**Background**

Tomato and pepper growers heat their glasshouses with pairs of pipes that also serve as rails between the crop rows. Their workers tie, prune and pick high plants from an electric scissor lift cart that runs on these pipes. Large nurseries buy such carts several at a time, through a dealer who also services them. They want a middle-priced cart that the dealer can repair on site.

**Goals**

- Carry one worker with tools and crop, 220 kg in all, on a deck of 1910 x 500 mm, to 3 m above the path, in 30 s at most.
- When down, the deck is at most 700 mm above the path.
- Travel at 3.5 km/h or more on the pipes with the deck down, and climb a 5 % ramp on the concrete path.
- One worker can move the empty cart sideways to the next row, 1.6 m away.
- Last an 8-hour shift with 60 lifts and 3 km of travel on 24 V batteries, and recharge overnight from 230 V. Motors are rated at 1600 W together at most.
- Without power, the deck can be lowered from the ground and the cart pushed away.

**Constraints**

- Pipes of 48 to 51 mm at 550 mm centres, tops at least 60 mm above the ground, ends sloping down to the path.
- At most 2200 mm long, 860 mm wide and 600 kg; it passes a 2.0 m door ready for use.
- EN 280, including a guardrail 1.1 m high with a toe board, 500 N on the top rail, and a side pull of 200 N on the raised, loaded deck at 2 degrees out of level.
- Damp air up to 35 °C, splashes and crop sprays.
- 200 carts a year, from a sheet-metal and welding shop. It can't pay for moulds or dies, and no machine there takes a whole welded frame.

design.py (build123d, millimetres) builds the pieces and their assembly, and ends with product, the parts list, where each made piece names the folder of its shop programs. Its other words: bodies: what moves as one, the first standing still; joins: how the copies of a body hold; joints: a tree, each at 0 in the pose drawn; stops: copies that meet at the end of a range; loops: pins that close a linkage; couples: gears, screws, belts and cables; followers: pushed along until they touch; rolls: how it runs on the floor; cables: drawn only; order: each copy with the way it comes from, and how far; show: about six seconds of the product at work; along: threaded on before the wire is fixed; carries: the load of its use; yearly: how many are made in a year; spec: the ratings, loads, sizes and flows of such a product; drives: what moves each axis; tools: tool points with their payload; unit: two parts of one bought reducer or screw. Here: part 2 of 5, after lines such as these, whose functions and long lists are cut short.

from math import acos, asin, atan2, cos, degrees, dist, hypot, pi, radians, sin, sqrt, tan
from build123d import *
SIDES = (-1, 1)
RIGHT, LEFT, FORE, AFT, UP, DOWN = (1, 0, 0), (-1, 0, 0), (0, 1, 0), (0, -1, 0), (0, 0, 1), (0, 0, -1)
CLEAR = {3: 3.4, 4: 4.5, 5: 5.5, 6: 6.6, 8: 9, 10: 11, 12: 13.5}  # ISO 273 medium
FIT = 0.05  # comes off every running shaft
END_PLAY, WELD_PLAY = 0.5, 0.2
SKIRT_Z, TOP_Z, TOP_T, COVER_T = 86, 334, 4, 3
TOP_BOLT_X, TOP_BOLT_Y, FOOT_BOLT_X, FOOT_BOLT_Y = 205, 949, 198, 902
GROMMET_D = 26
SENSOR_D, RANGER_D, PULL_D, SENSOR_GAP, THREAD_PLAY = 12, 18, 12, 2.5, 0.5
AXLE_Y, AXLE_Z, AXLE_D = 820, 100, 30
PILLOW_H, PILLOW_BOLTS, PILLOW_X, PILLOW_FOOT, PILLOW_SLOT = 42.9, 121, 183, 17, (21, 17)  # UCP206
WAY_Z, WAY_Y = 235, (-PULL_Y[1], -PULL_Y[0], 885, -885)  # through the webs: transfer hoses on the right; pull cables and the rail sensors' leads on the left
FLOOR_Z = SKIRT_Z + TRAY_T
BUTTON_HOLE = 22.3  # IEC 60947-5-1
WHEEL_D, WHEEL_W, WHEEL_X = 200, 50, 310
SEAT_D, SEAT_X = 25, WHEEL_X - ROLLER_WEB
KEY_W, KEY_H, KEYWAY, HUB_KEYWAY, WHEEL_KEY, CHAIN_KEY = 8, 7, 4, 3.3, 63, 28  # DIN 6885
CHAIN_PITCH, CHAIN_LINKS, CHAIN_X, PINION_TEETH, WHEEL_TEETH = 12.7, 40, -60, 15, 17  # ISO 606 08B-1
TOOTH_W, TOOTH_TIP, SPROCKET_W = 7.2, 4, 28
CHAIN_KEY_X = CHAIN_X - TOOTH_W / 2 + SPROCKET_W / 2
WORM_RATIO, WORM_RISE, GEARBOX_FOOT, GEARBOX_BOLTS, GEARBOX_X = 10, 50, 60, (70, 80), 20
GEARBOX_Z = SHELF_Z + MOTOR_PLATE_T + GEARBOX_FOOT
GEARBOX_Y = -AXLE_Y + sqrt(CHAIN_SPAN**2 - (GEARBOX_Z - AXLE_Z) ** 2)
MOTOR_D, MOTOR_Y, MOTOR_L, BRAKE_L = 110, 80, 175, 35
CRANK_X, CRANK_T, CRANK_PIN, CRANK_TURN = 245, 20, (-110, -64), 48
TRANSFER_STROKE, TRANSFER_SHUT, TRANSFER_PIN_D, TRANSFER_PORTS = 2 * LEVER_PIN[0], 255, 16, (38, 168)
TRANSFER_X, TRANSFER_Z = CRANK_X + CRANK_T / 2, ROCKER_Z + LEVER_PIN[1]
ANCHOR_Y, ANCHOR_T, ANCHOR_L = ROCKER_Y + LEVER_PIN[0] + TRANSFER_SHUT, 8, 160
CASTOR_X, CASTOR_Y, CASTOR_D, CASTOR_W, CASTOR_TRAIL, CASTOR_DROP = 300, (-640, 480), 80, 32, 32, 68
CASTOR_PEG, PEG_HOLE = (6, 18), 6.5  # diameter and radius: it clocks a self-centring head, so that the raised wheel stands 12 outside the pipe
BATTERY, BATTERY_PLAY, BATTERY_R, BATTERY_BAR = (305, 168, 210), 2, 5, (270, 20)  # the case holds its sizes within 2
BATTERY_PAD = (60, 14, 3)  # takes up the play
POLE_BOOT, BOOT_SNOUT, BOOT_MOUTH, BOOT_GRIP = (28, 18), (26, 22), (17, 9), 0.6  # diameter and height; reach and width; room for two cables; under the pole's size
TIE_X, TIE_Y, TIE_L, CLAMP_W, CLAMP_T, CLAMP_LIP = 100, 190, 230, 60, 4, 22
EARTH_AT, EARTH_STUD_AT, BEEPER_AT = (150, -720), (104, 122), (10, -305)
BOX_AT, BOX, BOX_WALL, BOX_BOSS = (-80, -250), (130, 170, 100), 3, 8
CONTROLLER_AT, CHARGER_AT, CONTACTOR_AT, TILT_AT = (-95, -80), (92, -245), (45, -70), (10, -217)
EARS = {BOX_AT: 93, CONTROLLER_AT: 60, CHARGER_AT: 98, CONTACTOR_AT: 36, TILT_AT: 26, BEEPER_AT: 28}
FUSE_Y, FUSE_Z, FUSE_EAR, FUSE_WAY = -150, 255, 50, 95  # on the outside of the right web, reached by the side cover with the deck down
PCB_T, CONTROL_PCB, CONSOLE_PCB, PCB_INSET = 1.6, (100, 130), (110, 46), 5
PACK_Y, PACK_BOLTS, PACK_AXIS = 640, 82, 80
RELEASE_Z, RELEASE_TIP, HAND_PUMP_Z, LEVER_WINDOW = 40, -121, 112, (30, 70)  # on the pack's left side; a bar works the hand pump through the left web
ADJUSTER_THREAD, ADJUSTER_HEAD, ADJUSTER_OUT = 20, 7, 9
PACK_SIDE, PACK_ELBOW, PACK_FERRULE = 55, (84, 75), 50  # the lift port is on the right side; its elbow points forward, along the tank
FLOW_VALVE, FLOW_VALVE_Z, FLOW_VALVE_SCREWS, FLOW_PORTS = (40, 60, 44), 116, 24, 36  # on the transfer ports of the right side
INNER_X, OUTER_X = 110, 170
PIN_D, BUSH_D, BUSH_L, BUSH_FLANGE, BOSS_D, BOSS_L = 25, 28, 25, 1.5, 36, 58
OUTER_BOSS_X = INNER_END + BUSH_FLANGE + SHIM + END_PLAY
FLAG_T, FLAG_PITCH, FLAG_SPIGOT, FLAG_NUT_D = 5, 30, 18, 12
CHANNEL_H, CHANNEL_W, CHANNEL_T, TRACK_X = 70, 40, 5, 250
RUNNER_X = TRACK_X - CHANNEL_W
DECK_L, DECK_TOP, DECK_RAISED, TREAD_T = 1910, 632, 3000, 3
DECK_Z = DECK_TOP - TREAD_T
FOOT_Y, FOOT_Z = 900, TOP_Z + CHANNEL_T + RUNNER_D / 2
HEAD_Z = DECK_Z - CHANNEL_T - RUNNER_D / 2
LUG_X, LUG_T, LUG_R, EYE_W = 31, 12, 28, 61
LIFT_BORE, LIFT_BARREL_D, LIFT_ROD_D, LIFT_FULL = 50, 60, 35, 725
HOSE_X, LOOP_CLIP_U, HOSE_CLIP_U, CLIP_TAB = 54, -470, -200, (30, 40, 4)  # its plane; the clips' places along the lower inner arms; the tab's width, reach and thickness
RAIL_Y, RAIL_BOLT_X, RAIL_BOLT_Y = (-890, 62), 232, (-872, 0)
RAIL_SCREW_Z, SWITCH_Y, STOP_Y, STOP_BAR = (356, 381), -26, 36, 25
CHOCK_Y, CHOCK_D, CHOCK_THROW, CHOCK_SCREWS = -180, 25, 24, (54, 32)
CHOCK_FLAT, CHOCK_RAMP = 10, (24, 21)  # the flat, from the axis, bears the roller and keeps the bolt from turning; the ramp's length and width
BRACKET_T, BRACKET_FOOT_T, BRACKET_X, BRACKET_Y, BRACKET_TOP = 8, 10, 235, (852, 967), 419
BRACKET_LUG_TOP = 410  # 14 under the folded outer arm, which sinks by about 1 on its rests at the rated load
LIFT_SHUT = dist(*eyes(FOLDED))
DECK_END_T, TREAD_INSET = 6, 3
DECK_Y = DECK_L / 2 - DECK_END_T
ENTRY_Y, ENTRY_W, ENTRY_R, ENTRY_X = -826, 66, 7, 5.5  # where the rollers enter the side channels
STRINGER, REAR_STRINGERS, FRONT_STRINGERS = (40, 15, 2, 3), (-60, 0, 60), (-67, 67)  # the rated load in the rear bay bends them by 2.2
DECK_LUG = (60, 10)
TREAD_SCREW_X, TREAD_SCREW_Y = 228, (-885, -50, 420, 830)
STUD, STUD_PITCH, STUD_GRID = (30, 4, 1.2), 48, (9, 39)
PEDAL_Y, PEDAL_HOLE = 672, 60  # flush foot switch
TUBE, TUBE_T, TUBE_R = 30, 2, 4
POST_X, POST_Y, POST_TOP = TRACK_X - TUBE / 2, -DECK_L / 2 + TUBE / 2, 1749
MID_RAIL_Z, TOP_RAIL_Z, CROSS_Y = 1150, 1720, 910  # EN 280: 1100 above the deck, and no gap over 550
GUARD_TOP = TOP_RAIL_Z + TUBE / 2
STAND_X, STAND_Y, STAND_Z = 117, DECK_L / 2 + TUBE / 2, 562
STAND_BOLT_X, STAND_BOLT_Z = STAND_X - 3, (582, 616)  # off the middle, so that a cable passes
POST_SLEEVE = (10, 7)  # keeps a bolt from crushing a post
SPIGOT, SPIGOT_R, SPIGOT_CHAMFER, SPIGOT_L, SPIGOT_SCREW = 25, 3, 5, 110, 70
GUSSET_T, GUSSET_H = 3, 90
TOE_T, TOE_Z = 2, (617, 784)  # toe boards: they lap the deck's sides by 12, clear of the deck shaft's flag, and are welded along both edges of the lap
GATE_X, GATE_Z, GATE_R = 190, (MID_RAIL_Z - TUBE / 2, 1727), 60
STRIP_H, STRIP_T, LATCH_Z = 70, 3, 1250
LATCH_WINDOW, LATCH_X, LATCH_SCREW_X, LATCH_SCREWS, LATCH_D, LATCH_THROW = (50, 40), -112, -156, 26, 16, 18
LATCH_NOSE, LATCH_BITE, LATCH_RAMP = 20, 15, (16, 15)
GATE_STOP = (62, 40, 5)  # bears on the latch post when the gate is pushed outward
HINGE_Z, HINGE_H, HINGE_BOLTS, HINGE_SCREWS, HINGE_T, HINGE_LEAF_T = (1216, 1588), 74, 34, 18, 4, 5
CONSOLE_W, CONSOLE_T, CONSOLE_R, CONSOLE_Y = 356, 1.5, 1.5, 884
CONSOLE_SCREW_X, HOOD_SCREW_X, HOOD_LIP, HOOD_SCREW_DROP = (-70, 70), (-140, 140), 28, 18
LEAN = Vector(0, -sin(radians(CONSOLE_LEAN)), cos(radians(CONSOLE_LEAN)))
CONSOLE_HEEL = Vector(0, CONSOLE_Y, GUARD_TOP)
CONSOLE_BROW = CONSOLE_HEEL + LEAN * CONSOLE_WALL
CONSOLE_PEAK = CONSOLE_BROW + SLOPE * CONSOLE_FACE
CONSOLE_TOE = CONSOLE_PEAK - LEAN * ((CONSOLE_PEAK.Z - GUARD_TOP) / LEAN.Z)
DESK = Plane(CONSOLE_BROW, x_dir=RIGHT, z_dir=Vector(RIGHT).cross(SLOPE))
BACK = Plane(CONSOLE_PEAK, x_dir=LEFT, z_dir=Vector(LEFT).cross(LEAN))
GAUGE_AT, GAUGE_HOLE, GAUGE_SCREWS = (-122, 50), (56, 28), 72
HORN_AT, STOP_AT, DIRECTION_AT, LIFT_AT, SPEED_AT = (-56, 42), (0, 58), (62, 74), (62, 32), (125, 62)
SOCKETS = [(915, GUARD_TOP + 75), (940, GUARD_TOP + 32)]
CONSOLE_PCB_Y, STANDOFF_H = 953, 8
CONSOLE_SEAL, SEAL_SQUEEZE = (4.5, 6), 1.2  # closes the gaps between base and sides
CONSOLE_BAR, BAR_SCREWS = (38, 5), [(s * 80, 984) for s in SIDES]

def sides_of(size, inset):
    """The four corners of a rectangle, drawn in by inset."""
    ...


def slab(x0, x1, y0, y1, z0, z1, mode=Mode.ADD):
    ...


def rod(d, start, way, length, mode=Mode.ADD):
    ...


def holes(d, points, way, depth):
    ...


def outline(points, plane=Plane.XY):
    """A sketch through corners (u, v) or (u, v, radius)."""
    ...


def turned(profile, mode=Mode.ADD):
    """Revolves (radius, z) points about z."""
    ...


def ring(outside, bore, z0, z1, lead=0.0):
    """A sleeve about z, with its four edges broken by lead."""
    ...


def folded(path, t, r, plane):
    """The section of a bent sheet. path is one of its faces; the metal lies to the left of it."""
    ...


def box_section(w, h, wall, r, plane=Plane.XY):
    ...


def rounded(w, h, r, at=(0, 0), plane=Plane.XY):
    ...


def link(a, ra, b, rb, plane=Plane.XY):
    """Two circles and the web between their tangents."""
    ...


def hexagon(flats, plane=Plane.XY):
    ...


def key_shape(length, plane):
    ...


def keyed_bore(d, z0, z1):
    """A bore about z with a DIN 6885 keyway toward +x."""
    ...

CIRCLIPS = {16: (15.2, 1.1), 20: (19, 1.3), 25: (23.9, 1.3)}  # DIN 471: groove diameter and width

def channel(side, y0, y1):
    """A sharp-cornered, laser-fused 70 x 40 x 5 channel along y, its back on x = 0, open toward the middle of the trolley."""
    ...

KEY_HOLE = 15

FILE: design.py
def base_rail(side):
    x = side * (RAIL_BOLT_X - TRACK_X)
    with BuildPart() as rail:
        channel(side, *RAIL_Y)
        holes(CLEAR[8], [(x, y, 0) for y in RAIL_BOLT_Y], UP, CHANNEL_T)
        holes(KEY_HOLE, [(x, y, CHANNEL_H) for y in RAIL_BOLT_Y], DOWN, CHANNEL_T)
        holes(CLEAR[6], [(0, y, z - TOP_Z) for y in [STOP_Y] + [SWITCH_Y] * (side > 0) for z in RAIL_SCREW_Z], (-side, 0, 0), CHANNEL_T)
        if side < 0:
            holes(CHOCK_D + 1, [(0, CHOCK_Y, FOOT_Z - TOP_Z)], RIGHT, CHANNEL_T)
            holes(5, [(0, CHOCK_Y + y, FOOT_Z - TOP_Z + z) for y, z in sides_of(CHOCK_SCREWS, 0)], RIGHT, CHANNEL_T)
    return rail.part


def make_left_rail():
    return base_rail(-1)


def make_right_rail():
    return base_rail(1)


STOP_HALF = 24


def make_stop_block():
    """Closes a rail's front end, so that a roller stays in when the cylinder is unpinned."""
    with BuildPart() as block:
        Box(STOP_BAR, STOP_BAR, 2 * STOP_HALF)
        holes(6, [(STOP_BAR / 2, 0, z - sum(RAIL_SCREW_Z) / 2) for z in RAIL_SCREW_Z], LEFT, STOP_BAR)
    return block.part


def make_bracket_foot():
    (rear, front), x0 = BRACKET_Y, OUTER_BOSS_X
    with BuildPart() as foot:
        extrude(outline([(x0, rear), (BRACKET_X, rear, 10), (BRACKET_X, front), (x0, front)]), BRACKET_FOOT_T, dir=UP)
        holes(CLEAR[12], [(FOOT_BOLT_X, FOOT_BOLT_Y, 0)], UP, BRACKET_FOOT_T)
        holes(CLEAR[8], [(TOP_BOLT_X, TOP_BOLT_Y, 0)], UP, BRACKET_FOOT_T)
    return foot.part


def make_bracket_lug():
    rear, front, low = BRACKET_Y[0], BRACKET_Y[1] - BRACKET_T, TOP_Z + BRACKET_FOOT_T
    with BuildPart() as lug:
        extrude(outline([(rear, low), (front, low), (front, BRACKET_LUG_TOP), (rear, BRACKET_LUG_TOP, 10)]), LUG_T, dir=UP)
        holes(PIN_D + 0.3, [(FOOT_Y, FOOT_Z, 0)], UP, LUG_T)
        holes(6, [(FOOT_Y, FOOT_Z + FLAG_PITCH, 0)], UP, LUG_T)
    return lug.part


def make_bracket_wall():
    low = TOP_Z + BRACKET_FOOT_T
    with BuildPart() as wall:
        extrude(outline([(OUTER_BOSS_X, low), (BRACKET_X, low), (BRACKET_X, BRACKET_TOP, 14), (OUTER_BOSS_X, BRACKET_TOP)]), BRACKET_T / 2, both=True)
    return wall.part


# Deck

DECK_LOW = DECK_Z - CHANNEL_H


def deck_channel(side):
    with BuildPart() as part:
        channel(side, -DECK_Y, DECK_Y)
        notch = rounded(2 * CHANNEL_W, ENTRY_W, ENTRY_R, (-side * (CHANNEL_W + ENTRY_X), ENTRY_Y))
        extrude(notch, CHANNEL_T, mode=Mode.SUBTRACT)
        holes(5, [(side * (TREAD_SCREW_X - TRACK_X), y, CHANNEL_H) for y in TREAD_SCREW_Y], DOWN, CHANNEL_T)
        holes(PIN_D, [(0, FOOT_Y, HEAD_Z - DECK_LOW)], (-side, 0, 0), CHANNEL_T)
        if side > 0:
            holes(CLEAR[6], [(0, FOOT_Y - FLAG_PITCH, HEAD_Z - DECK_LOW)], LEFT, CHANNEL_T)
    return part.part


def make_left_channel():
    return deck_channel(-1)


def make_right_channel():
    return deck_channel(1)


def make_rear_plate():
    with BuildPart() as plate:
        extrude(rounded(2 * TRACK_X, CHANNEL_H, 1, (0, CHANNEL_H / 2)), DECK_END_T)
    return plate.part


def make_front_plate():
    with BuildPart() as plate:
        add(make_rear_plate())
        holes(6, [(s * STAND_BOLT_X, z - DECK_LOW, 0) for s in SIDES for z in STAND_BOLT_Z], UP, DECK_END_T)
    return plate.part


def make_deck_lug():
    with BuildPart() as lug:
        extrude(rounded(DECK_LUG[0], CHANNEL_H - 2 * CHANNEL_T, 2), DECK_LUG[1])
        holes(PIN_D, [(0, HEAD_Z - DECK_LOW - CHANNEL_H / 2, 0)], UP, DECK_LUG[1])
    return lug.part


def make_post_block():
    """Fills the side channel under a spigot"""
    with BuildPart() as block:
        Box(CHANNEL_W - CHANNEL_T, TUBE, CHANNEL_H - 2 * CHANNEL_T)
    return block.part


def square_tube(z0, z1):
    extrude(box_section(TUBE, TUBE, TUBE_T, TUBE_R, Plane.XY.offset(z0)), z1 - z0)


def plain_tube(length):
    with BuildPart() as tube:
        square_tube(-length / 2, length / 2)
    return tube.part


def make_deck_tie():
    return plain_tube(2 * RUNNER_X)


def make_stringer():
    with BuildPart() as tube:
        extrude(box_section(*STRINGER), (DECK_Y - TUBE / 2) / 2, both=True)
    return tube.part


def make_spigot():
    with BuildPart() as spigot:
        Box(SPIGOT, SPIGOT, SPIGOT_L, align=(Align.CENTER, Align.CENTER, Align.MIN))
        chamfer(spigot.edges().filter_by(Plane.XY), SPIGOT_CHAMFER)  # lead-in above; below, the weld lies in it and is dressed flush
        extrude(rounded(SPIGOT, SPIGOT, SPIGOT_R), SPIGOT_L, mode=Mode.INTERSECT)
        holes(8, [(-SPIGOT / 2, 0, SPIGOT_SCREW)], RIGHT, SPIGOT)
    return spigot.part


def tread_studs():
    """Place and angle of each raised stud of the tread."""
    columns, rows = STUD_GRID
    grid = [((i - (columns - 1) / 2) * STUD_PITCH, (j - (rows - 1) / 2) * STUD_PITCH, 45 if (i + j) % 2 else -45) for j in range(rows) for i in range(columns)]
    return [(x, y, turn) for x, y, turn in grid if hypot(x, y - PEDAL_Y) > PEDAL_HOLE]


TREAD_X, TREAD_Y = TRACK_X - TREAD_INSET, DECK_L / 2 - TREAD_INSET
NOTCH_X, NOTCH_HALF = POST_X - TUBE / 2 - 1, TUBE / 2 + 1


def make_tread_plate():
    length, width, height = STUD
    with BuildPart() as stud:
        with BuildSketch():
            Rectangle(length + 2 * height, width + 2 * height)
        extrude(amount=height, taper=45)
    half = [(NOTCH_X, -TREAD_Y), (NOTCH_X, POST_Y + NOTCH_HALF), (TREAD_X, POST_Y + NOTCH_HALF), (TREAD_X, -NOTCH_HALF), (NOTCH_X, -NOTCH_HALF), (NOTCH_X, NOTCH_HALF), (TREAD_X, NOTCH_HALF), (TREAD_X, TREAD_Y)]
    with BuildPart() as tread:
        extrude(outline(half + [(-x, y) for x, y in half[::-1]]), TREAD_T, dir=UP)
        holes(CLEAR[5] + 1, [(s * TREAD_SCREW_X, y, 0) for s in SIDES for y in TREAD_SCREW_Y], UP, TREAD_T)
        holes(PEDAL_HOLE, [(0, PEDAL_Y, 0)], UP, TREAD_T)
        for z, mode in ((TREAD_T, Mode.ADD), (0, Mode.SUBTRACT)):
            with Locations(*[Location((x, y, z), turn) for x, y, turn in tread_studs()]):
                add(stud.part, mode=mode)
    return tread.part


def make_side_toe_board():
    """Drawn in the side view; it leaves room for the posts."""
    (low, high), rear, front = TOE_Z, POST_Y + NOTCH_HALF, DECK_L / 2
    with BuildPart() as board:
        extrude(outline([(rear, low), (front, low), (front, high), (NOTCH_HALF, high), (NOTCH_HALF, DECK_Z), (-NOTCH_HALF, DECK_Z), (-NOTCH_HALF, high), (rear, high)]), TOE_T, dir=UP)
    return board.part


def toe_board(width, low):
    with BuildPart() as board:
        extrude(rounded(width, TOE_Z[1] - low, 1, (0, (TOE_Z[1] + low) / 2)), TOE_T)
    return board.part


def make_rear_toe_board():
    return toe_board(2 * NOTCH_X, TOE_Z[0])


def make_front_toe_board():
    return toe_board(2 * TREAD_X, DECK_TOP + 2)


# Guardrail and gate


def post(top):
    """A post that slips over a spigot; its screw comes from -x."""
    square_tube(DECK_Z, top)
    holes(CLEAR[8], [(-TUBE / 2, 0, DECK_Z + SPIGOT_SCREW)], RIGHT, TUBE_T)


def make_hinge_post():
    with BuildPart() as part:
        post(POST_TOP)
        holes(POST_SLEEVE[0] + WELD_PLAY, [(0, -TUBE / 2, z + s * HINGE_BOLTS / 2) for z in HINGE_Z for s in SIDES], FORE, TUBE)
    return part.part


def make_latch_post():
    with BuildPart() as part:
        post(POST_TOP)
        holes(LATCH_D + 2, [(-TUBE / 2, 0, LATCH_Z)], RIGHT, TUBE_T)
    return part.part


def make_middle_post():
    with BuildPart() as part:
        post(TOP_RAIL_Z - TUBE / 2)
    return part.part


def make_console_post():
    with BuildPart() as part:
        square_tube(STAND_Z, GUARD_TOP)
        holes(POST_SLEEVE[0] + WELD_PLAY, [(STAND_BOLT_X - STAND_X, -TUBE / 2, z) for z in STAND_BOLT_Z], FORE, TUBE)
    return part.part


def make_top_rail():
    return plain_tube(CROSS_Y - POST_Y)


def make_middle_rail():
    return plain_tube(-POST_Y - TUBE)


def make_cross_rail():
    return plain_tube(2 * POST_X - TUBE)


HEAD_HOLE = 12  # the console screws go in through it


def make_console_rail():
    with BuildPart() as rail:
        add(make_cross_rail())
        holes(CLEAR[5], [(0, TUBE / 2, x) for x in CONSOLE_SCREW_X], AFT, TUBE_T)
        holes(HEAD_HOLE, [(0, -TUBE / 2, x) for x in CONSOLE_SCREW_X], FORE, TUBE_T)
    return rail.part


def make_rail_stub():
    return plain_tube(STAND_Y - CROSS_Y - TUBE)


def make_console_bar():
    width, t = CONSOLE_BAR
    with BuildPart() as bar:
        extrude(rounded(2 * STAND_X - TUBE, width, 1, (0, STAND_Y + (width - TUBE) / 2)), t)
        holes(CLEAR[5] + 0.5, [(x, y, 0) for x, y in BAR_SCREWS], UP, t)
    return bar.part


def make_gusset():
    rear, front, top = CROSS_Y - TUBE / 2, STAND_Y + 8, TOP_RAIL_Z - TUBE / 2
    with BuildPart() as gusset:
        extrude(outline([(rear, top), (rear, top - 22, 6), (STAND_Y - TUBE / 2, top - GUSSET_H, 6), (front, top - GUSSET_H, 3), (front, top, 3)]), GUSSET_T / 2, both=True)
    return gusset.part


def make_gate_hoop():
    low, high = GATE_Z
    with BuildPart() as hoop:
        with BuildLine(Plane.XZ):
            FilletPolyline((-GATE_X, low), (-GATE_X, high), (GATE_X, high), (GATE_X, low), radius=GATE_R)
        sweep(box_section(TUBE, TUBE, TUBE_T, TUBE_R, Plane((-GATE_X, 0, low))))
        holes(LATCH_NOSE + 1, [(-GATE_X - TUBE / 2, 0, LATCH_Z)], RIGHT, TUBE)
        holes(POST_SLEEVE[0] + WELD_PLAY, [(GATE_X, TUBE / 2, z + s * HINGE_SCREWS / 2) for z in HINGE_Z for s in SIDES], AFT, TUBE)
    return hoop.part


def make_gate_bar():
    return plain_tube(2 * GATE_X - TUBE)


def make_gate_stop():
    length, height, t = GATE_STOP
    with BuildPart() as stop:
        extrude(rounded(length, height, 8), t)
    return stop.part


def make_gate_strip():
    with BuildPart() as strip:
        extrude(rounded(2 * GATE_X - TUBE, STRIP_H, 1), STRIP_T)
        extrude(rounded(*LATCH_WINDOW, 3, (LATCH_X, 0)), STRIP_T, mode=Mode.SUBTRACT)
        holes(CLEAR[4], [(LATCH_SCREW_X, s * LATCH_SCREWS / 2, 0) for s in SIDES], UP, STRIP_T)
    return strip.part


# Console

HOOD_X = CONSOLE_W / 2 - CONSOLE_T
side_view = lambda p: (p.Y, p.Z)


def make_console_hood():
    heel = CONSOLE_HEEL + LEAN * (CONSOLE_T / LEAN.Z)
    path = [CONSOLE_PEAK - LEAN * HOOD_LIP, CONSOLE_PEAK, CONSOLE_BROW, heel, Vector(0, CROSS_Y + 10, heel.Z)]
    with BuildPart() as hood:
        extrude(folded([side_view(p) for p in path], CONSOLE_T, CONSOLE_R, Plane.YZ), HOOD_X, both=True)
        holes(BUTTON_HOLE, [DESK.from_local_coords(p) for p in (HORN_AT, STOP_AT, DIRECTION_AT, LIFT_AT, SPEED_AT)], -DESK.z_dir, CONSOLE_T)
        extrude(rounded(*GAUGE_HOLE, 2, GAUGE_AT, DESK), -CONSOLE_T, mode=Mode.SUBTRACT)
        holes(5.4, [DESK.from_local_coords((GAUGE_AT[0] + s * GAUGE_SCREWS / 2, GAUGE_AT[1])) for s in SIDES], -DESK.z_dir, CONSOLE_T)
        holes(CLEAR[4], [BACK.from_local_coords((x, -HOOD_SCREW_DROP)) for x in HOOD_SCREW_X], -BACK.z_dir, CONSOLE_T)
        holes(6.4, [(x, CROSS_Y, heel.Z) for x in CONSOLE_SCREW_X], UP, CONSOLE_T)
    return hood.part


def back_wall(inset):
    """Foot and top of the base's back wall, inset from its outer face."""
    top = CONSOLE_PEAK - LEAN * 8 - BACK.z_dir * (CONSOLE_T + inset)
    return side_view(top - LEAN * ((top.Z - GUARD_TOP - inset) / LEAN.Z)), side_view(top)


def make_console_base():
    inward = -BACK.z_dir * CONSOLE_T
    with BuildPart() as base:
        extrude(folded([(CONSOLE_Y + 4, GUARD_TOP), *back_wall(0)], CONSOLE_T, CONSOLE_R, Plane.YZ), HOOD_X - END_PLAY, both=True)
        holes(CLEAR[5], [(x, CROSS_Y, GUARD_TOP) for x in CONSOLE_SCREW_X], UP, CONSOLE_T)
        holes(16.3, [(s * STAND_X, STAND_Y, GUARD_TOP) for s in SIDES], UP, CONSOLE_T)
        holes(6.4, [(x, y, GUARD_TOP) for x, y in BAR_SCREWS], UP, CONSOLE_T)
        holes(4.2, [(x, CONSOLE_PCB_Y + y, GUARD_TOP) for x, y in sides_of(CONSOLE_PCB, PCB_INSET)], UP, CONSOLE_T)
        holes(5.4, [BACK.from_local_coords((x, -HOOD_SCREW_DROP)) + inward for x in HOOD_SCREW_X], -BACK.z_dir, CONSOLE_T)
    return base.part


def make_console_seal():
    width, high = CONSOLE_SEAL
    (toe, top), (inner_toe, inner_top), start = back_wall(CONSOLE_T), back_wall(CONSOLE_T + high), CROSS_Y + 11
    with BuildPart() as seal:
        extrude(outline([(start, toe[1]), (*toe, CONSOLE_R), top, inner_top, inner_toe, (start, inner_toe[1])], Plane.YZ), width / 2, both=True)
    return seal.part


def make_console_side():
    with BuildPart() as side:
        extrude(outline([(*side_view(p), CONSOLE_R + CONSOLE_T) for p in (CONSOLE_HEEL, CONSOLE_TOE, CONSOLE_PEAK, CONSOLE_BROW)]), CONSOLE_T, dir=UP)
    return side.part


def make_socket_side():
    with BuildPart() as side:
        add(make_console_side())
        holes(BUTTON_HOLE, [(y, z, 0) for y, z in SOCKETS], UP, CONSOLE_T)
    return side.part


def circuit_board(size):
    with BuildPart() as board:
        extrude(rounded(*size, 2), PCB_T)
        holes(3.2, [(x, y, 0) for x, y in sides_of(size, PCB_INSET)], UP, PCB_T)
    return board.part


def make_control_board():
    return circuit_board(CONTROL_PCB)


def make_console_board():
    return circuit_board(CONSOLE_PCB)


# Standard parts

HEXES = {5: (8, 3.5, 4.7, 6.2), 6: (10, 4, 5.2, 7), 8: (13, 5.3, 6.8, 9.2), 10: (16, 6.4, 8.4, 11.4), 12: (18, 7.5, 10.8, 14.4)}  # flats, head, nut, lock nut
BUTTON_HEADS = {3: (5.6, 2.4), 4: (7.6, 2.2), 5: (9.5, 2.75), 6: (10.5, 3.3)}
CLINCH_NUTS = {4: (7.9, 2, 5.4), 5: (8.7, 2, 6.4), 6: (11, 4, 8.7)}  # body, height, shank


def hex_bolt(d, length):
    with BuildPart() as bolt:
        extrude(hexagon(HEXES[d][0]), HEXES[d][1])
        rod(d, (0, 0, 0), DOWN, length)
    return bolt.part


def cap_screw(d, length):
    with BuildPart() as screw:
        rod(1.5 * d + 1, (0, 0, 0), UP, d)
        rod(d, (0, 0, 0), DOWN, length)
        extrude(hexagon(0.75 * d, Plane.XY.offset(d)), -d / 2, mode=Mode.SUBTRACT)
    return screw.part


def button_screw(d, length):
    head, high = BUTTON_HEADS[d]
    with BuildPart() as screw:
        turned([(0, -length), (d / 2, -length), (d / 2, 0), (head / 2, 0), (head / 2, high / 3), (head / 4, high), (0, high)])
        extrude(hexagon(head * 0.35, Plane.XY.offset(high)), -high / 2, mode=Mode.SUBTRACT)
    return screw.part


def set_screw(d, length):
    with BuildPart() as screw:
        rod(d, (0, 0, 0), DOWN, length)
        extrude(hexagon(d / 2), -d / 2, mode=Mode.SUBTRACT)
    return screw.part


def plain_nut(d, flats, high):
    with BuildPart() as nut:
        extrude(hexagon(flats), high)
        holes(d, [(0, 0, 0)], UP, high)
    return nut.part


def lock_nut(d):
    flats, _, high, total = HEXES[d]
    with BuildPart() as nut:
        extrude(hexagon(flats), high)
        rod(0.9 * flats, (0, 0, 0), UP, total)
        holes(d, [(0, 0, 0)], UP, total)
    return nut.part


def clinch_nut(d):
    body, high, shank = CLINCH_NUTS[d]
    with BuildPart() as nut:
        turned([(d / 2, -0.9), (shank / 2, -0.9), (shank / 2, 0), (body / 2, 0), (body / 2, high), (d / 2, high)])
    return nut.part


def sleeve(outside, bore, high):
    with BuildPart() as part:
        ring(outside, bore, 0, high)
    return part.part


def circlip(d):
    groove, width = CIRCLIPS[d]
    with BuildPart() as clip:
        ring(groove + 4, groove, 0.05, width - 0.05)
        slab(0, d, -1.5, 1.5, 0, width, Mode.SUBTRACT)
    return clip.part


def flanged_bush(bore, outside, length, flange):
    """ISO 3547; it presses into an H7 seat by 0.04."""
    r, wall = outside / 2 + 0.02, (outside - bore) / 2
    with BuildPart() as bush:
        turned([(bore / 2, wall - length), (r - 0.5, wall - length), (r, wall + 1 - length), (r, 0), (flange / 2, 0), (flange / 2, wall), (bore / 2 + 0.5, wall), (bore / 2, wall - 0.5)])
    return bush.part


def parallel_key(length):
    with BuildPart() as key:
        extrude(key_shape(length, Plane((0, 0, 0), x_dir=FORE, z_dir=RIGHT)), KEY_H)
    return key.part


def grommet(wall):
    r = GROMMET_D / 2
    with BuildPart() as part:
        turned([(8, 2), (r + 2, 2), (r + 2, 0), (r, 0), (r, -wall), (r + 2, -wall), (r, -wall - 2), (8, -wall - 2)])
    return part.part


def make_tie_rod():
    with BuildPart() as tie:
        rod(8, (0, 0, 0), DOWN, TIE_L)
    return tie.part


def make_grease_nipple():
    with BuildPart() as nipple:
        turned([(0, -4), (3, -4), (3, 3), (2.2, 5), (3.25, 7), (1.5, 10), (0, 10)])
        extrude(hexagon(7), 3)
    return nipple.part


GAP_X = (INNER_X + OUTER_X) / 2
CLIP_W, CLIP_T, CLIP_REACH, CLIP_RISE, CLIP_STUD_L, STUD_FLANGE = 15, 2, 17, 9, 11, (13, 1)


def cable_clip(d):
    """A P-clip on a stud at the origin; the cable runs along x. Its band opens when the nut is off; the two ends are drawn as one"""
    with BuildPart() as clip:
        extrude(rounded(CLIP_W, CLIP_REACH + 7, 2, (0, (CLIP_REACH - 7) / 2), Plane.XY.offset(STUD_FLANGE[1])), CLIP_T)
        slab(-CLIP_W / 2, CLIP_W / 2, CLIP_REACH - 3, CLIP_REACH, STUD_FLANGE[1], CLIP_RISE)
        rod(d + 5, (-CLIP_W / 2, CLIP_REACH, CLIP_RISE), RIGHT, CLIP_W)
        holes(d + 0.5, [(-CLIP_W / 2, CLIP_REACH, CLIP_RISE)], RIGHT, CLIP_W)
        holes(CLEAR[5], [(0, 0, STUD_FLANGE[1])], UP, CLIP_T)
    return clip.part


def make_clip_stud():
    with BuildPart() as stud:
        rod(STUD_FLANGE[0], (0, 0, 0), UP, STUD_FLANGE[1])
        rod(5, (0, 0, 0), UP, CLIP_STUD_L)
    return stud.part


def tube_plug(w, h, wall, r):
    with BuildPart() as cap:
        extrude(rounded(w, h, r), 3)
        extrude(rounded(w - 2 * wall, h - 2 * wall, r - wall), -12)
        extrude(rounded(w - 2 * wall - 4, h - 2 * wall - 4, 1), -12, mode=Mode.SUBTRACT)
    return cap.part


def make_post_liner():
    with BuildPart() as liner:
        add(tube_plug(TUBE, TUBE, TUBE_T, TUBE_R))
        extrude(rounded(TUBE - 2 * TUBE_T - 4, TUBE - 2 * TUBE_T - 4, 1), 3, mode=Mode.SUBTRACT)
    return liner.part


def make_cable_gland():
    with BuildPart() as gland:
        turned([(0, -8), (8, -8), (8, 7), (10.5, 7), (10.5, 19), (7.5, 25), (0, 25)])
        extrude(hexagon(19), 3.5)
        holes(8, [(0, 0, -8)], UP, 33)
    return gland.part


LUG_L, LEAF_T = 16, 0.8


def make_earth_lug():
    with BuildPart() as lug:
        extrude(link((0, 0), 5, (0, 8), 2.5), LEAF_T, dir=UP)
        rod(4, (0, 7, 2.2), FORE, LUG_L - 7)
        holes(5.3, [(0, 0, 0)], UP, LEAF_T)
    return lug.part


def make_earth_stud():
    with BuildPart() as stud:
        rod(5, (0, 0, 0), UP, 12)
    return stud.part


# Bought running gear and drive

TYRE_T, COLLAR_D, COLLAR_SCREW = 14, 44, 18


def make_floor_tyre():
    r = WHEEL_D / 2
    with BuildPart() as tyre:
        turned([(r - TYRE_T, 0), (r, 0, 6), (r, WHEEL_W, 6), (r - TYRE_T, WHEEL_W)])
    return tyre.part


def make_floor_wheel():
    rim, hub, web = WHEEL_D / 2 - TYRE_T, 26, WHEEL_W / 2
    with BuildPart() as wheel:
        turned([(0, 0), (hub, 0), (hub + 3, web - 4), (rim - 9, web - 4), (rim - 6, 0), (rim, 0), (rim, WHEEL_W), (rim - 6, WHEEL_W), (rim - 9, web + 4), (hub + 3, web + 4), (hub, WHEEL_W), (0, WHEEL_W)])
        keyed_bore(SEAT_D, 0, WHEEL_W)
    return wheel.part


def insert_profile(gap):
    r = COLLAR_D / 2 + gap
    return [(0, -16), (r, -16), (r, -7 - gap), (r + 6, -7 - gap), (r + 6, 7 + gap), (r, 7 + gap), (r, 22), (0, 22)]


def make_pillow_block():
    with BuildPart() as block:
        extrude(outline([(PILLOW_H, -45), (PILLOW_H, 45), (0, 41), (0, -41)]), 14, both=True)
        Cylinder(41, 28)
        slab(PILLOW_H - PILLOW_FOOT, PILLOW_H, -82.5, 82.5, -24, 24)
        turned(insert_profile(0.05), Mode.SUBTRACT)
        with BuildSketch(Plane.YZ.offset(PILLOW_H)):
            with Locations(*[(s * PILLOW_BOLTS / 2, 0) for s in SIDES]):
                SlotOverall(*PILLOW_SLOT)
        extrude(amount=-PILLOW_FOOT, mode=Mode.SUBTRACT)
    return block.part


def make_bearing_insert():
    with BuildPart() as insert:
        turned(insert_profile(0))
        holes(AXLE_D, [(0, 0, -16)], UP, 38)
        holes(6, [(0, 0, COLLAR_SCREW)], LEFT, COLLAR_D)
    return insert.part


def pitch_radius(teeth):
    return CHAIN_PITCH / 2 / sin(pi / teeth)


SPROCKET_HUB, SPROCKET_SCREW = {PINION_TEETH: 45, WHEEL_TEETH: 52}, 16


def sprocket(teeth, bore):
    r, hub = pitch_radius(teeth), SPROCKET_HUB[teeth]
    with BuildPart() as part:
        Cylinder(r + TOOTH_TIP, TOOTH_W)
        with BuildSketch():
            with PolarLocations(r, teeth):
                Circle(4.3)
                Polygon((-1.4, -4), (6, -7), (6, 7), (-1.4, 4), align=None)
        extrude(amount=TOOTH_W, both=True, mode=Mode.SUBTRACT)
        rod(hub, (0, 0, -TOOTH_W / 2), UP, SPROCKET_W)
        keyed_bore(bore, -TOOTH_W, SPROCKET_W)
        holes(6, [(0, 0, SPROCKET_SCREW)], LEFT, hub)
    return part.part


def make_chain():
    # The links are drawn as one band
    loop = lambda out: link((-AXLE_Y, AXLE_Z), pitch_radius(WHEEL_TEETH) + out, (GEARBOX_Y, GEARBOX_Z), pitch_radius(PINION_TEETH) + out, Plane.YZ)
    with BuildPart() as chain:
        extrude(loop(5.9), 8.5, both=True)
        extrude(loop(-5.9), 8.5, both=True, mode=Mode.SUBTRACT)
        extrude(loop(TOOTH_TIP + 0.05), 3.9, both=True, mode=Mode.SUBTRACT)
    return chain.part


WORM_WHEEL_D, WORM_D, GEARBOX_W = 77, 22, 86
BRAKE_Y = MOTOR_Y + MOTOR_L
RELEASE_X, RELEASE_Y, ABUTMENT_Y, RELEASE_T = -86, BRAKE_Y + 22, BRAKE_Y + 2, 6
ROTOR = [(-50, 15), (-25, WORM_D), (25, 15), (MOTOR_Y + 15, 70), (BRAKE_Y - 50, 40), (BRAKE_Y - 20, 15), (BRAKE_Y + 12, 72), (BRAKE_Y + 20, 0)]  # from y on, this diameter
OUTPUT_END = CHAIN_X - TOOTH_W / 2 - GEARBOX_X - 4


def rotor_steps(gap, mode):
    for (y0, d), (y1, _) in zip(ROTOR, ROTOR[1:]):
        rod(d + 2 * gap, (0, y0 - gap, WORM_RISE), FORE, y1 - y0 + 2 * gap, mode)


def make_gearbox():
    half = GEARBOX_W / 2
    with BuildPart() as case:
        extrude(rounded(120, 144, 10, (0, 72 - GEARBOX_FOOT), Plane.YZ), half, both=True)
        rod(70, (-half - 3, 0, 0), RIGHT, GEARBOX_W + 6)
        rod(60, (0, 60, WORM_RISE), FORE, 10)
        rod(120, (0, MOTOR_Y - 10, WORM_RISE), FORE, 10)
        rod(WORM_WHEEL_D + 3, (-12.2, 0, 0), RIGHT, 24.4, Mode.SUBTRACT)
        rod(SEAT_D + 0.06, (-half - 3, 0, 0), RIGHT, GEARBOX_W, Mode.SUBTRACT)
        rotor_steps(0.05, Mode.SUBTRACT)
        holes(8, [(x, y, -GEARBOX_FOOT) for x, y in sides_of(GEARBOX_BOLTS, 0)], UP, 18)
    return case.part


def make_gearbox_output():
    with BuildPart() as output:
        rod(SEAT_D - 0.02, (OUTPUT_END, 0, 0), RIGHT, 38 - OUTPUT_END)
        rod(WORM_WHEEL_D, (-12, 0, 0), RIGHT, 24)
        extrude(key_shape(CHAIN_KEY, Plane((CHAIN_KEY_X - GEARBOX_X, 0, SEAT_D / 2 - KEYWAY), x_dir=FORE, z_dir=UP)), KEY_H, mode=Mode.SUBTRACT)
    return output.part


def make_drive_motor():
    with BuildPart() as motor:
        rod(MOTOR_D, (0, MOTOR_Y, WORM_RISE), FORE, MOTOR_L)
        slab(50, 78, BRAKE_Y - 70, BRAKE_Y - 10, WORM_RISE - 22, WORM_RISE + 22)
        rotor_steps(0.05, Mode.SUBTRACT)
        rod(71.5, (0, MOTOR_Y + 14, WORM_RISE), FORE, MOTOR_L - 32, Mode.SUBTRACT)
    return motor.part


def make_drive_brake():
    with BuildPart() as brake:
        rod(96, (0, BRAKE_Y, WORM_RISE), FORE, BRAKE_L)
        for y in (ABUTMENT_Y, RELEASE_Y):  # the pull cable's abutment, tapped M6 for its adjuster, and the hand release lever
            slab(RELEASE_X - 8, -40, y, y + RELEASE_T, WORM_RISE - 7, WORM_RISE + 7)
        holes(6, [(RELEASE_X, ABUTMENT_Y, WORM_RISE)], FORE, RELEASE_T)
        rotor_steps(0.2, Mode.SUBTRACT)
    return brake.part


def make_drive_rotor():
    with BuildPart() as rotor:
        rotor_steps(0, Mode.ADD)
    return rotor.part


def make_castor_head():
    with BuildPart() as head:
        turned([(0, 56), (6, 56), (6, 0), (28, 0), (32, -4), (32, -9), (8, -9), (8, -22), (12, -22), (12, -25), (0, -25)])
        rod(CASTOR_PEG[0], (CASTOR_PEG[1], 0, 0), UP, 6)
    return head.part


def make_castor_fork():
    axle, half = (CASTOR_TRAIL, -CASTOR_DROP), CASTOR_W / 2 + END_PLAY
    with BuildPart() as fork:
        extrude(outline([(-26, -12), (28, -12), (axle[0] + 18, axle[1] - 16, 13), (axle[0] - 16, axle[1] - 16, 16)], Plane.XZ), half + 3, both=True)
        slab(-40, 60, -half, half, -100, 0, Mode.SUBTRACT)
        ring(68, 16.1, -21.9, -9.1)
        rod(12, (axle[0], -half, axle[1]), FORE, 2 * half)
        for s in SIDES:
            extrude(hexagon(14, Plane((axle[0], s * (half + 3), axle[1]), z_dir=(0, s, 0))), 5)
    return fork.part


def make_castor_wheel():
    r, w = CASTOR_D / 2, CASTOR_W / 2
    with BuildPart() as wheel:
        turned([(6.05, -w), (r, -w, 4), (r, w, 4), (6.05, w)])
    return wheel.part


# Bought hydraulics

BURST_Z, LIFT_PORT = 75, (HOSE_X, 0, 140)
LIFT_PISTON, LIFT_BARREL_L, TANK_NECK = (50, 90), 880, 102

def make_lift_barrel():
    with BuildPart() as barrel:
        rod(44, (-EYE_W / 2, 0, 0), RIGHT, EYE_W)
        turned([(0, 15), (18, 15), (LIFT_BARREL_D / 2, 34), (LIFT_BARREL_D / 2, LIFT_BARREL_L - 40), (34, LIFT_BARREL_L - 40), (34, LIFT_BARREL_L), (0, LIFT_BARREL_L)])
        rod(22, (20, 0, BURST_Z), RIGHT, HOSE_X - 9)  # burst valve
        rod(17, LIFT_PORT, DOWN, LIFT_PORT[2] - BURST_Z)  # elbow, and the hose's ferrule
        rod(LIFT_BORE, (0, 0, LIFT_PISTON[0] - 1), UP, LIFT_PISTON[1] - LIFT_PISTON[0] + LIFT_FULL, Mode.SUBTRACT)  # 1 to spare, so that the stack lies on its pads
        rod(LIFT_ROD_D + 0.06, (0, 0, LIFT_PISTON[0]), UP, LIFT_BARREL_L, Mode.SUBTRACT)
        holes(PIN_D, [(-EYE_W / 2, 0, 0)], RIGHT, EYE_W)
    return barrel.part


def make_lift_rod():
    with BuildPart() as part:
        rod(LIFT_BORE - 0.08, (0, 0, LIFT_PISTON[0]), UP, LIFT_PISTON[1] - LIFT_PISTON[0])
        rod(LIFT_ROD_D, (0, 0, LIFT_PISTON[0]), UP, LIFT_SHUT - LIFT_PISTON[0])
        rod(44, (-EYE_W / 2, 0, LIFT_SHUT), RIGHT, EYE_W)
        holes(PIN_D, [(-EYE_W / 2, 0, LIFT_SHUT)], RIGHT, EYE_W)
    return part.part


ELBOW_DROP, FERRULE_L = TRANSFER_Z - WAY_Z, 35


def make_transfer_barrel():
    with BuildPart() as barrel:
        extrude(link((0, 0), 15, (0, 24), 14, Plane.YZ), CRANK_T / 2, both=True)
        rod(42, (0, 0, 22), UP, 168)
        for z in TRANSFER_PORTS:  # the ports point down; on each a swivel elbow and the hose's ferrule
            rod(18, (0, -15, z), AFT, 12)
            extrude(hexagon(19, Plane((0, -27, z), z_dir=AFT)), 14)
            rod(16, (0, -41, z), AFT, ELBOW_DROP + 8 - 41)
            rod(15, (0, -ELBOW_DROP, z), DOWN, FERRULE_L)
        rod(32, (0, 0, 45), UP, 25 + TRANSFER_STROKE + 1, Mode.SUBTRACT)
        rod(18.06, (0, 0, 45), UP, 150, Mode.SUBTRACT)
        holes(TRANSFER_PIN_D, [(-CRANK_T, 0, 0)], RIGHT, 2 * CRANK_T)
    return barrel.part


CLEVIS_X = CRANK_T / 2 + END_PLAY


def make_transfer_rod():
    with BuildPart() as part:
        rod(31.92, (0, 0, 45), UP, 25)
        rod(18, (0, 0, 45), UP, TRANSFER_SHUT - 85)
        extrude(outline([(-15, TRANSFER_SHUT - 48), (15, TRANSFER_SHUT - 48), (15, TRANSFER_SHUT + 15, 12), (-15, TRANSFER_SHUT + 15, 12)], Plane.YZ), CLEVIS_X + ANCHOR_T, both=True)
        slab(-CLEVIS_X, CLEVIS_X, -15, 15, TRANSFER_SHUT - 33, TRANSFER_SHUT + 15, Mode.SUBTRACT)
        holes(TRANSFER_PIN_D, [(-20, 0, TRANSFER_SHUT)], RIGHT, 40)
    return part.part


FLOW_SCREW_Z, SHEATH_SOCKET = [FLOW_VALVE_Z + s * FLOW_VALVE_SCREWS / 2 for s in SIDES], 5
SUCTION_D, SUCTION_Z, FILTER_Y, FILTER_Z = 16, PACK_AXIS - 24, 160, PACK_AXIS - 60  # the filter lies flat at the tank's bottom, under the oil with the deck up


def make_power_pack():
    with BuildPart() as pack:
        slab(-PACK_SIDE, PACK_SIDE, -30, 30, 0, 135)  # valve block
        extrude(hexagon(19, Plane((PACK_SIDE, 0, PACK_ELBOW[1]), z_dir=RIGHT)), 14)  # lift port, behind the check valve
        rod(18, (PACK_SIDE, 0, PACK_ELBOW[1]), RIGHT, PACK_ELBOW[0] + 10 - PACK_SIDE)  # its elbow
        rod(17, (PACK_ELBOW[0], 0, PACK_ELBOW[1]), FORE, PACK_FERRULE)  # and the hose's ferrule
        rod(22, (55, 0, RELEASE_Z), RIGHT, 24)  # relief valve
        rod(36, (-55, 0, RELEASE_Z), LEFT, 52)  # lowering valve
        rod(14, (RELEASE_TIP, 0, RELEASE_Z), RIGHT, 14)  # its release pin, pulled out by 4
        rod(6, (RELEASE_TIP + 6, 0, RELEASE_Z), UP, 11)  # and the screw that clamps the pull wire in it
        rod(30, (-55, 0, HAND_PUMP_Z), LEFT, 45)  # hand pump
        rod(22, (-100, 0, HAND_PUMP_Z), LEFT, 35)  # its socket, for a bar of 16
        holes(16.5, [(-135, 0, HAND_PUMP_Z)], RIGHT, 30)
        slab(-30, 55, -28, 28, 135, 170)  # transfer valve
        rod(32, (-30, 0, 153), LEFT, 46)
        rod(114, (0, -30, PACK_AXIS), AFT, 170)  # motor
        rod(44, (76, -70, PACK_AXIS), AFT, 62)  # starter relay
        rod(TANK_NECK, (0, 30, PACK_AXIS), FORE, 14)
        slab(-30, 30, 30, 100, PACK_AXIS - 36, PACK_AXIS + 36)  # gear pump
        rod(SUCTION_D, (0, 100, SUCTION_Z), FORE, FILTER_Y - 100)  # suction pipe
        rod(20, (0, FILTER_Y, FILTER_Z), UP, SUCTION_Z + 10 - FILTER_Z)  # its elbow
        rod(50, (0, FILTER_Y, FILTER_Z), UP, 10)  # suction filter
        holes(10, [(s * PACK_BOLTS / 2, 0, 0) for s in SIDES], UP, 22)
        holes(6, [(PACK_SIDE, 0, z) for z in FLOW_SCREW_Z], LEFT, 15)
    return pack.part


def make_flow_valve():
    """Sealed by O-rings on the pack's two transfer ports. The regulators pass the rest of the pump's flow back at the load's own pressure; the counterbalance valve meters the trolley down."""
    t, length, height = FLOW_VALVE
    with BuildPart() as valve:
        slab(0, t, -length / 2, length / 2, -height / 2, height / 2)
        for s in SIDES:
            extrude(hexagon(17, Plane((t / 2, -length / 2, s * height / 4), z_dir=AFT)), 18)  # flow regulator
            extrude(hexagon(14, Plane((t, s * FLOW_PORTS / 2, 0), z_dir=RIGHT)), 8)  # hose nipple
        extrude(hexagon(22, Plane((t / 2, length / 2, 0), z_dir=FORE)), 12)  # counterbalance valve
        rod(14, (t / 2, length / 2, 0), FORE, 34)
        holes(CLEAR[6], [(0, 0, z - FLOW_VALVE_Z) for z in FLOW_SCREW_Z], RIGHT, t)
    return valve.part


def make_cable_adjuster():
    with BuildPart() as adjuster:
        extrude(hexagon(8), ADJUSTER_HEAD)
        rod(6, (0, 0, 0), DOWN, ADJUSTER_THREAD)
        holes(2.5, [(0, 0, 0)], DOWN, ADJUSTER_THREAD)
        holes(2.5, [(0, 0, 0)], UP, ADJUSTER_HEAD)
        holes(5.2, [(0, 0, ADJUSTER_HEAD)], DOWN, SHEATH_SOCKET)
    return adjuster.part


PULL_THREAD = 22


def make_pull_knob():
    """The knob end of a pull cable; z = 0 is the face that it is screwed against."""
    with BuildPart() as knob:
        turned([(0, -PULL_THREAD), (6, -PULL_THREAD), (6, 0), (9, 0), (9, 4), (4, 4), (4, 18), (15, 22), (15, 30, 4), (0, 31)])
    return knob.part


def make_oil_tank():
    with BuildPart() as tank:
        rod(TANK_NECK + 5, (0, 30, PACK_AXIS), FORE, 14)
        rod(140, (0, 43, PACK_AXIS), FORE, 217)
        rod(34, (0, 63, PACK_AXIS + 60), UP, 32)  # filler and breather
        rod(135, (0, 46, PACK_AXIS), FORE, 211, Mode.SUBTRACT)
        rod(TANK_NECK, (0, 30, PACK_AXIS), FORE, 16, Mode.SUBTRACT)
    return tank.part


def make_tank_clip():
    with BuildPart() as clip:
        ring(TANK_NECK + 6.6, TANK_NECK + 5, 0, 12)
        slab(-12, 12, TANK_NECK / 2 + 2.7, TANK_NECK / 2 + 13, 0, 12)
    return clip.part


# Bought electrics

POLES, POLE_D, POLE_LUG = (125, 52, 14), 18, 10


def make_battery():
    w, d, h = BATTERY
    with BuildPart() as battery:
        extrude(rounded(w, d, 8), h)
        fillet(battery.edges().group_by(Axis.Z)[-1], BATTERY_R)
        for s in SIDES:
            rod(POLE_D, (s * POLES[0], POLES[1], h), UP, POLES[2])
            extrude(box_section(60, 100, 8, 12, Plane((s * 70, 0, h))), 6)  # handle, folded down
    return battery.part


def make_pole_boot():
    """Covers a pole and its cable lugs; the cables leave by the snout, toward +x."""
    (d, high), (reach, width), (mouth, slot) = POLE_BOOT, BOOT_SNOUT, BOOT_MOUTH
    with BuildPart() as boot:
        turned([(0, 0), (d / 2, 0), (d / 2, high, 3), (0, high)])
        slab(0, reach, -width / 2, width / 2, 3, high - 1)
        holes(POLE_D - BOOT_GRIP, [(0, 0, 0)], UP, POLES[2] + 1)
        slab(0, reach, -mouth / 2, mouth / 2, POLE_LUG - slot / 2, POLE_LUG + slot / 2, Mode.SUBTRACT)
    return boot.part


def make_battery_pad():
    with BuildPart() as pad:
        Box(*BATTERY_PAD, align=(Align.CENTER, Align.CENTER, Align.MIN))
    return pad.part


FOOT_T = 4


def footed(ear, w, d, h):
    """A unit's body with the two ears by which it is screwed down."""
    extrude(rounded(w, d, 4), h)
    extrude(rounded(min(w - 10, 30), 2 * ear + 14, 3), FOOT_T)
    holes(CLEAR[4], [(0, s * ear, 0) for s in SIDES], UP, FOOT_T)


def make_charger():
    with BuildPart() as charger:
        footed(EARS[CHARGER_AT], 110, 180, 58)
        with Locations(*[(x, 0, 58) for x in range(-45, 46, 15)]):
            Box(3, 130, 20)
    return charger.part


STUD_X = (-36, -12, 12, 36)  # M1, M2, B+, B-


def make_drive_controller():
    with BuildPart() as controller:
        footed(EARS[CONTROLLER_AT], 110, 104, 44)
        for x in STUD_X:
            rod(12, (x, 30, 44), UP, 12)
        slab(-15, 15, -42, -28, 44, 54)
    return controller.part


def make_contactor():
    with BuildPart() as contactor:
        footed(EARS[CONTACTOR_AT], 48, 56, 66)
        for s in SIDES:
            rod(10, (s * 13, 12, 66), UP, 12)
    return contactor.part


FUSE_X = (-17, 0, 17)  # control, charger, main
FUSE_BODY, FUSE_LUG, FUSE_LID = (56, 84, 30), 37, (2, 20, 47)  # the lid's wall, rim and top
FUSE_BEAD = (0.5, 30, 23)  # the lid's two beads: height, length and place


def fuse_beads(mode):
    high, length, z = FUSE_BEAD
    for s in SIDES:
        x = s * FUSE_BODY[0] / 2
        extrude(outline([(x, z - 1.5), (x - s * high, z), (x, z + 1)], Plane.XZ), length / 2, both=True, mode=mode)


def make_fuse_block():
    with BuildPart() as block:
        footed(FUSE_EAR, *FUSE_BODY)
        slab(FUSE_X[0], FUSE_X[2], 25, 35, 30, 33)  # bus bar
        for x in FUSE_X:
            slab(x - 7, x + 7, -18, 18, 30, 38)
            for s in SIDES:
                rod(10, (x, s * 30, 30), UP, 12)
        fuse_beads(Mode.SUBTRACT)
    return block.part


def make_fuse_lid():
    """Clips over studs, bus bar and fuses; the cables leave by slots in its ends."""
    (w, d, _), (wall, rim, top) = FUSE_BODY, FUSE_LID
    with BuildPart() as lid:
        extrude(rounded(w + 2 * wall, d + 2 * wall, 4 + wall, plane=Plane.XY.offset(rim)), top - rim)
        extrude(rounded(w, d, 4, plane=Plane.XY.offset(rim)), top - rim - wall, mode=Mode.SUBTRACT)
        for x, side, lead in zip((*FUSE_X, FUSE_X[2]), (-1, -1, -1, 1), (3, 4, 8, 8)):
            slab(x - lead / 2 - 0.5, x + lead / 2 + 0.5, 0, side * d, rim, FUSE_LUG + lead / 2 + 0.5, Mode.SUBTRACT)
        fuse_beads(Mode.ADD)
    return lid.part


def make_horn():
    with BuildPart() as horn:
        footed(EARS[BEEPER_AT], 40, 40, 14)
        rod(38, (0, 0, 0), UP, 34)
        holes(8, [(0, 0, 34)], DOWN, 6)
    return horn.part


def make_tilt_switch():
    with BuildPart() as switch:
        footed(EARS[TILT_AT], 32, 36, 28)
    return switch.part


# Control board plugs: place on the board, and the width of the cable, or of two side by side
PLUG_X = 36
LEFT_PLUGS = {"crank and chock": (-52, 8), "supply": (-35, 7), "panel": (-16, 5), "rails": (3, 8), "fold": (19, 4), "console": (42, 7)}
RIGHT_PLUGS = {"horn": (-55, 4), "charger": (-39, 4), "limit": (-23, 5), "pack": (-4, 7), "contactor": (16, 5), "tilt": (33, 4), "drive": (50, 5)}
PLUGS = {name: (s * PLUG_X, y, d) for s, row in zip(SIDES, (LEFT_PLUGS, RIGHT_PLUGS)) for name, (y, d) in row.items()}
# Console board plugs: place on the board, and the pitch of the plug's family
PH, XH, KK, VH = 2, 2.5, 2.54, 3.96  # JST PH and XH, Molex KK 254, JST VH
CONSOLE_PLUGS = {"trunk": (-33, 15, XH), "sockets": (22, 15, VH), "pedal": (37, 15, XH), "gauge": (-37, -15, KK), "horn": (-23, -15, PH), "stop": (-9, -15, XH),
                 "direction": (6, -15, XH), "lift": (21, -15, PH), "speed": (36, -15, KK)}
LID_SCREWS = sides_of(BOX[:2], 8)
PCB_Z, ENTRY_Z = FLOOR_Z + BOX_WALL + BOX_BOSS, BOX[2] - 7


def make_control_box():
    """Each finished lead is plugged in and then laid into a slit grommet in the rim, which the lid presses shut."""
    w, d, h = BOX
    with BuildPart() as box:
        footed(EARS[BOX_AT], w, d, h)
        extrude(rounded(w - 2 * BOX_WALL, d - 2 * BOX_WALL, 2, plane=Plane.XY.offset(BOX_WALL)), h, mode=Mode.SUBTRACT)
        for x, y in LID_SCREWS:
            rod(12, (x, y, 0), UP, h)
        for x, y in sides_of(CONTROL_PCB, PCB_INSET):
            rod(7, (x, y, 0), UP, BOX_WALL + BOX_BOSS)
        holes(3, [(x, y, BOX_WALL + BOX_BOSS) for x, y in sides_of(CONTROL_PCB, PCB_INSET)], DOWN, BOX_BOSS)
        holes(4, [(x, y, h) for x, y in LID_SCREWS], DOWN, 12)
        for x, y, lead in PLUGS.values():
            with Locations((x / PLUG_X * (w - BOX_WALL) / 2, y, ENTRY_Z)):
                Box(BOX_WALL + 4, lead + 6, 2 * (h - ENTRY_Z))
                Cylinder((lead + 1) / 2, BOX_WALL + 4, rotation=(0, 90, 0), mode=Mode.SUBTRACT)
                Box(BOX_WALL + 4, 0.5, h - ENTRY_Z, align=(Align.CENTER, Align.CENTER, Align.MIN), mode=Mode.SUBTRACT)
    return box.part


def make_control_lid():
    with BuildPart() as lid:
        extrude(rounded(*BOX[:2], 4), BOX_WALL)
        holes(CLEAR[4], [(x, y, 0) for x, y in LID_SCREWS], UP, BOX_WALL)
    return lid.part


SENSOR_L, RANGER_L = 55, 60


def make_proximity_sensor():
    with BuildPart() as sensor:
        rod(SENSOR_D, (0, 0, 0), DOWN, SENSOR_L)
    return sensor.part


def make_distance_sensor():
    with BuildPart() as sensor:
        rod(RANGER_D, (0, 0, 0), DOWN, RANGER_L)
    return sensor.part


CHOCK_CASE, CHOCK_FLANGE, CHOCK_COLLAR = (42, 60), (70, 50, 5), (32, 20, 8)  # barrel; flange; collar's diameter, place when shot, and length
CHOCK_STEM, CHOCK_KNOB, CHOCK_BOSS = 16, (36, 12), (20, 32)
CHOCK_SENSOR_Z = CHOCK_COLLAR[1] + CHOCK_THROW + CHOCK_COLLAR[2] / 2


def chock_section(play, z):
    with BuildSketch(Plane.XY.offset(z)) as section:
        Circle(CHOCK_D / 2 + play)
        with Locations((CHOCK_FLAT + play, 0)):
            Rectangle(CHOCK_D, CHOCK_D, align=(Align.MIN, Align.CENTER), mode=Mode.SUBTRACT)
    return section.sketch


def make_chock_case():
    """z = 0 is the outside of the rail's web. The sensor in the boss looks at the bolt's collar."""
    (barrel, length), (collar, shot, thick) = CHOCK_CASE, CHOCK_COLLAR
    with BuildPart() as case:
        extrude(rounded(*CHOCK_FLANGE[:2], 5), CHOCK_FLANGE[2])
        rod(barrel, (0, 0, 0), UP, length)
        rod(CHOCK_BOSS[0], (0, 0, CHOCK_SENSOR_Z), RIGHT, CHOCK_BOSS[1])
        extrude(chock_section(FIT, 0), shot, mode=Mode.SUBTRACT)
        holes(collar + 0.2, [(0, 0, shot)], UP, thick + CHOCK_THROW)
        holes(CHOCK_STEM + 2 * FIT, [(0, 0, shot)], UP, length)
        holes(SENSOR_D, [(0, 0, CHOCK_SENSOR_Z)], RIGHT, CHOCK_BOSS[1])
        holes(CLEAR[5], [(x, y, 0) for x, y in sides_of(CHOCK_SCREWS, 0)], UP, CHOCK_FLANGE[2])
    return case.part
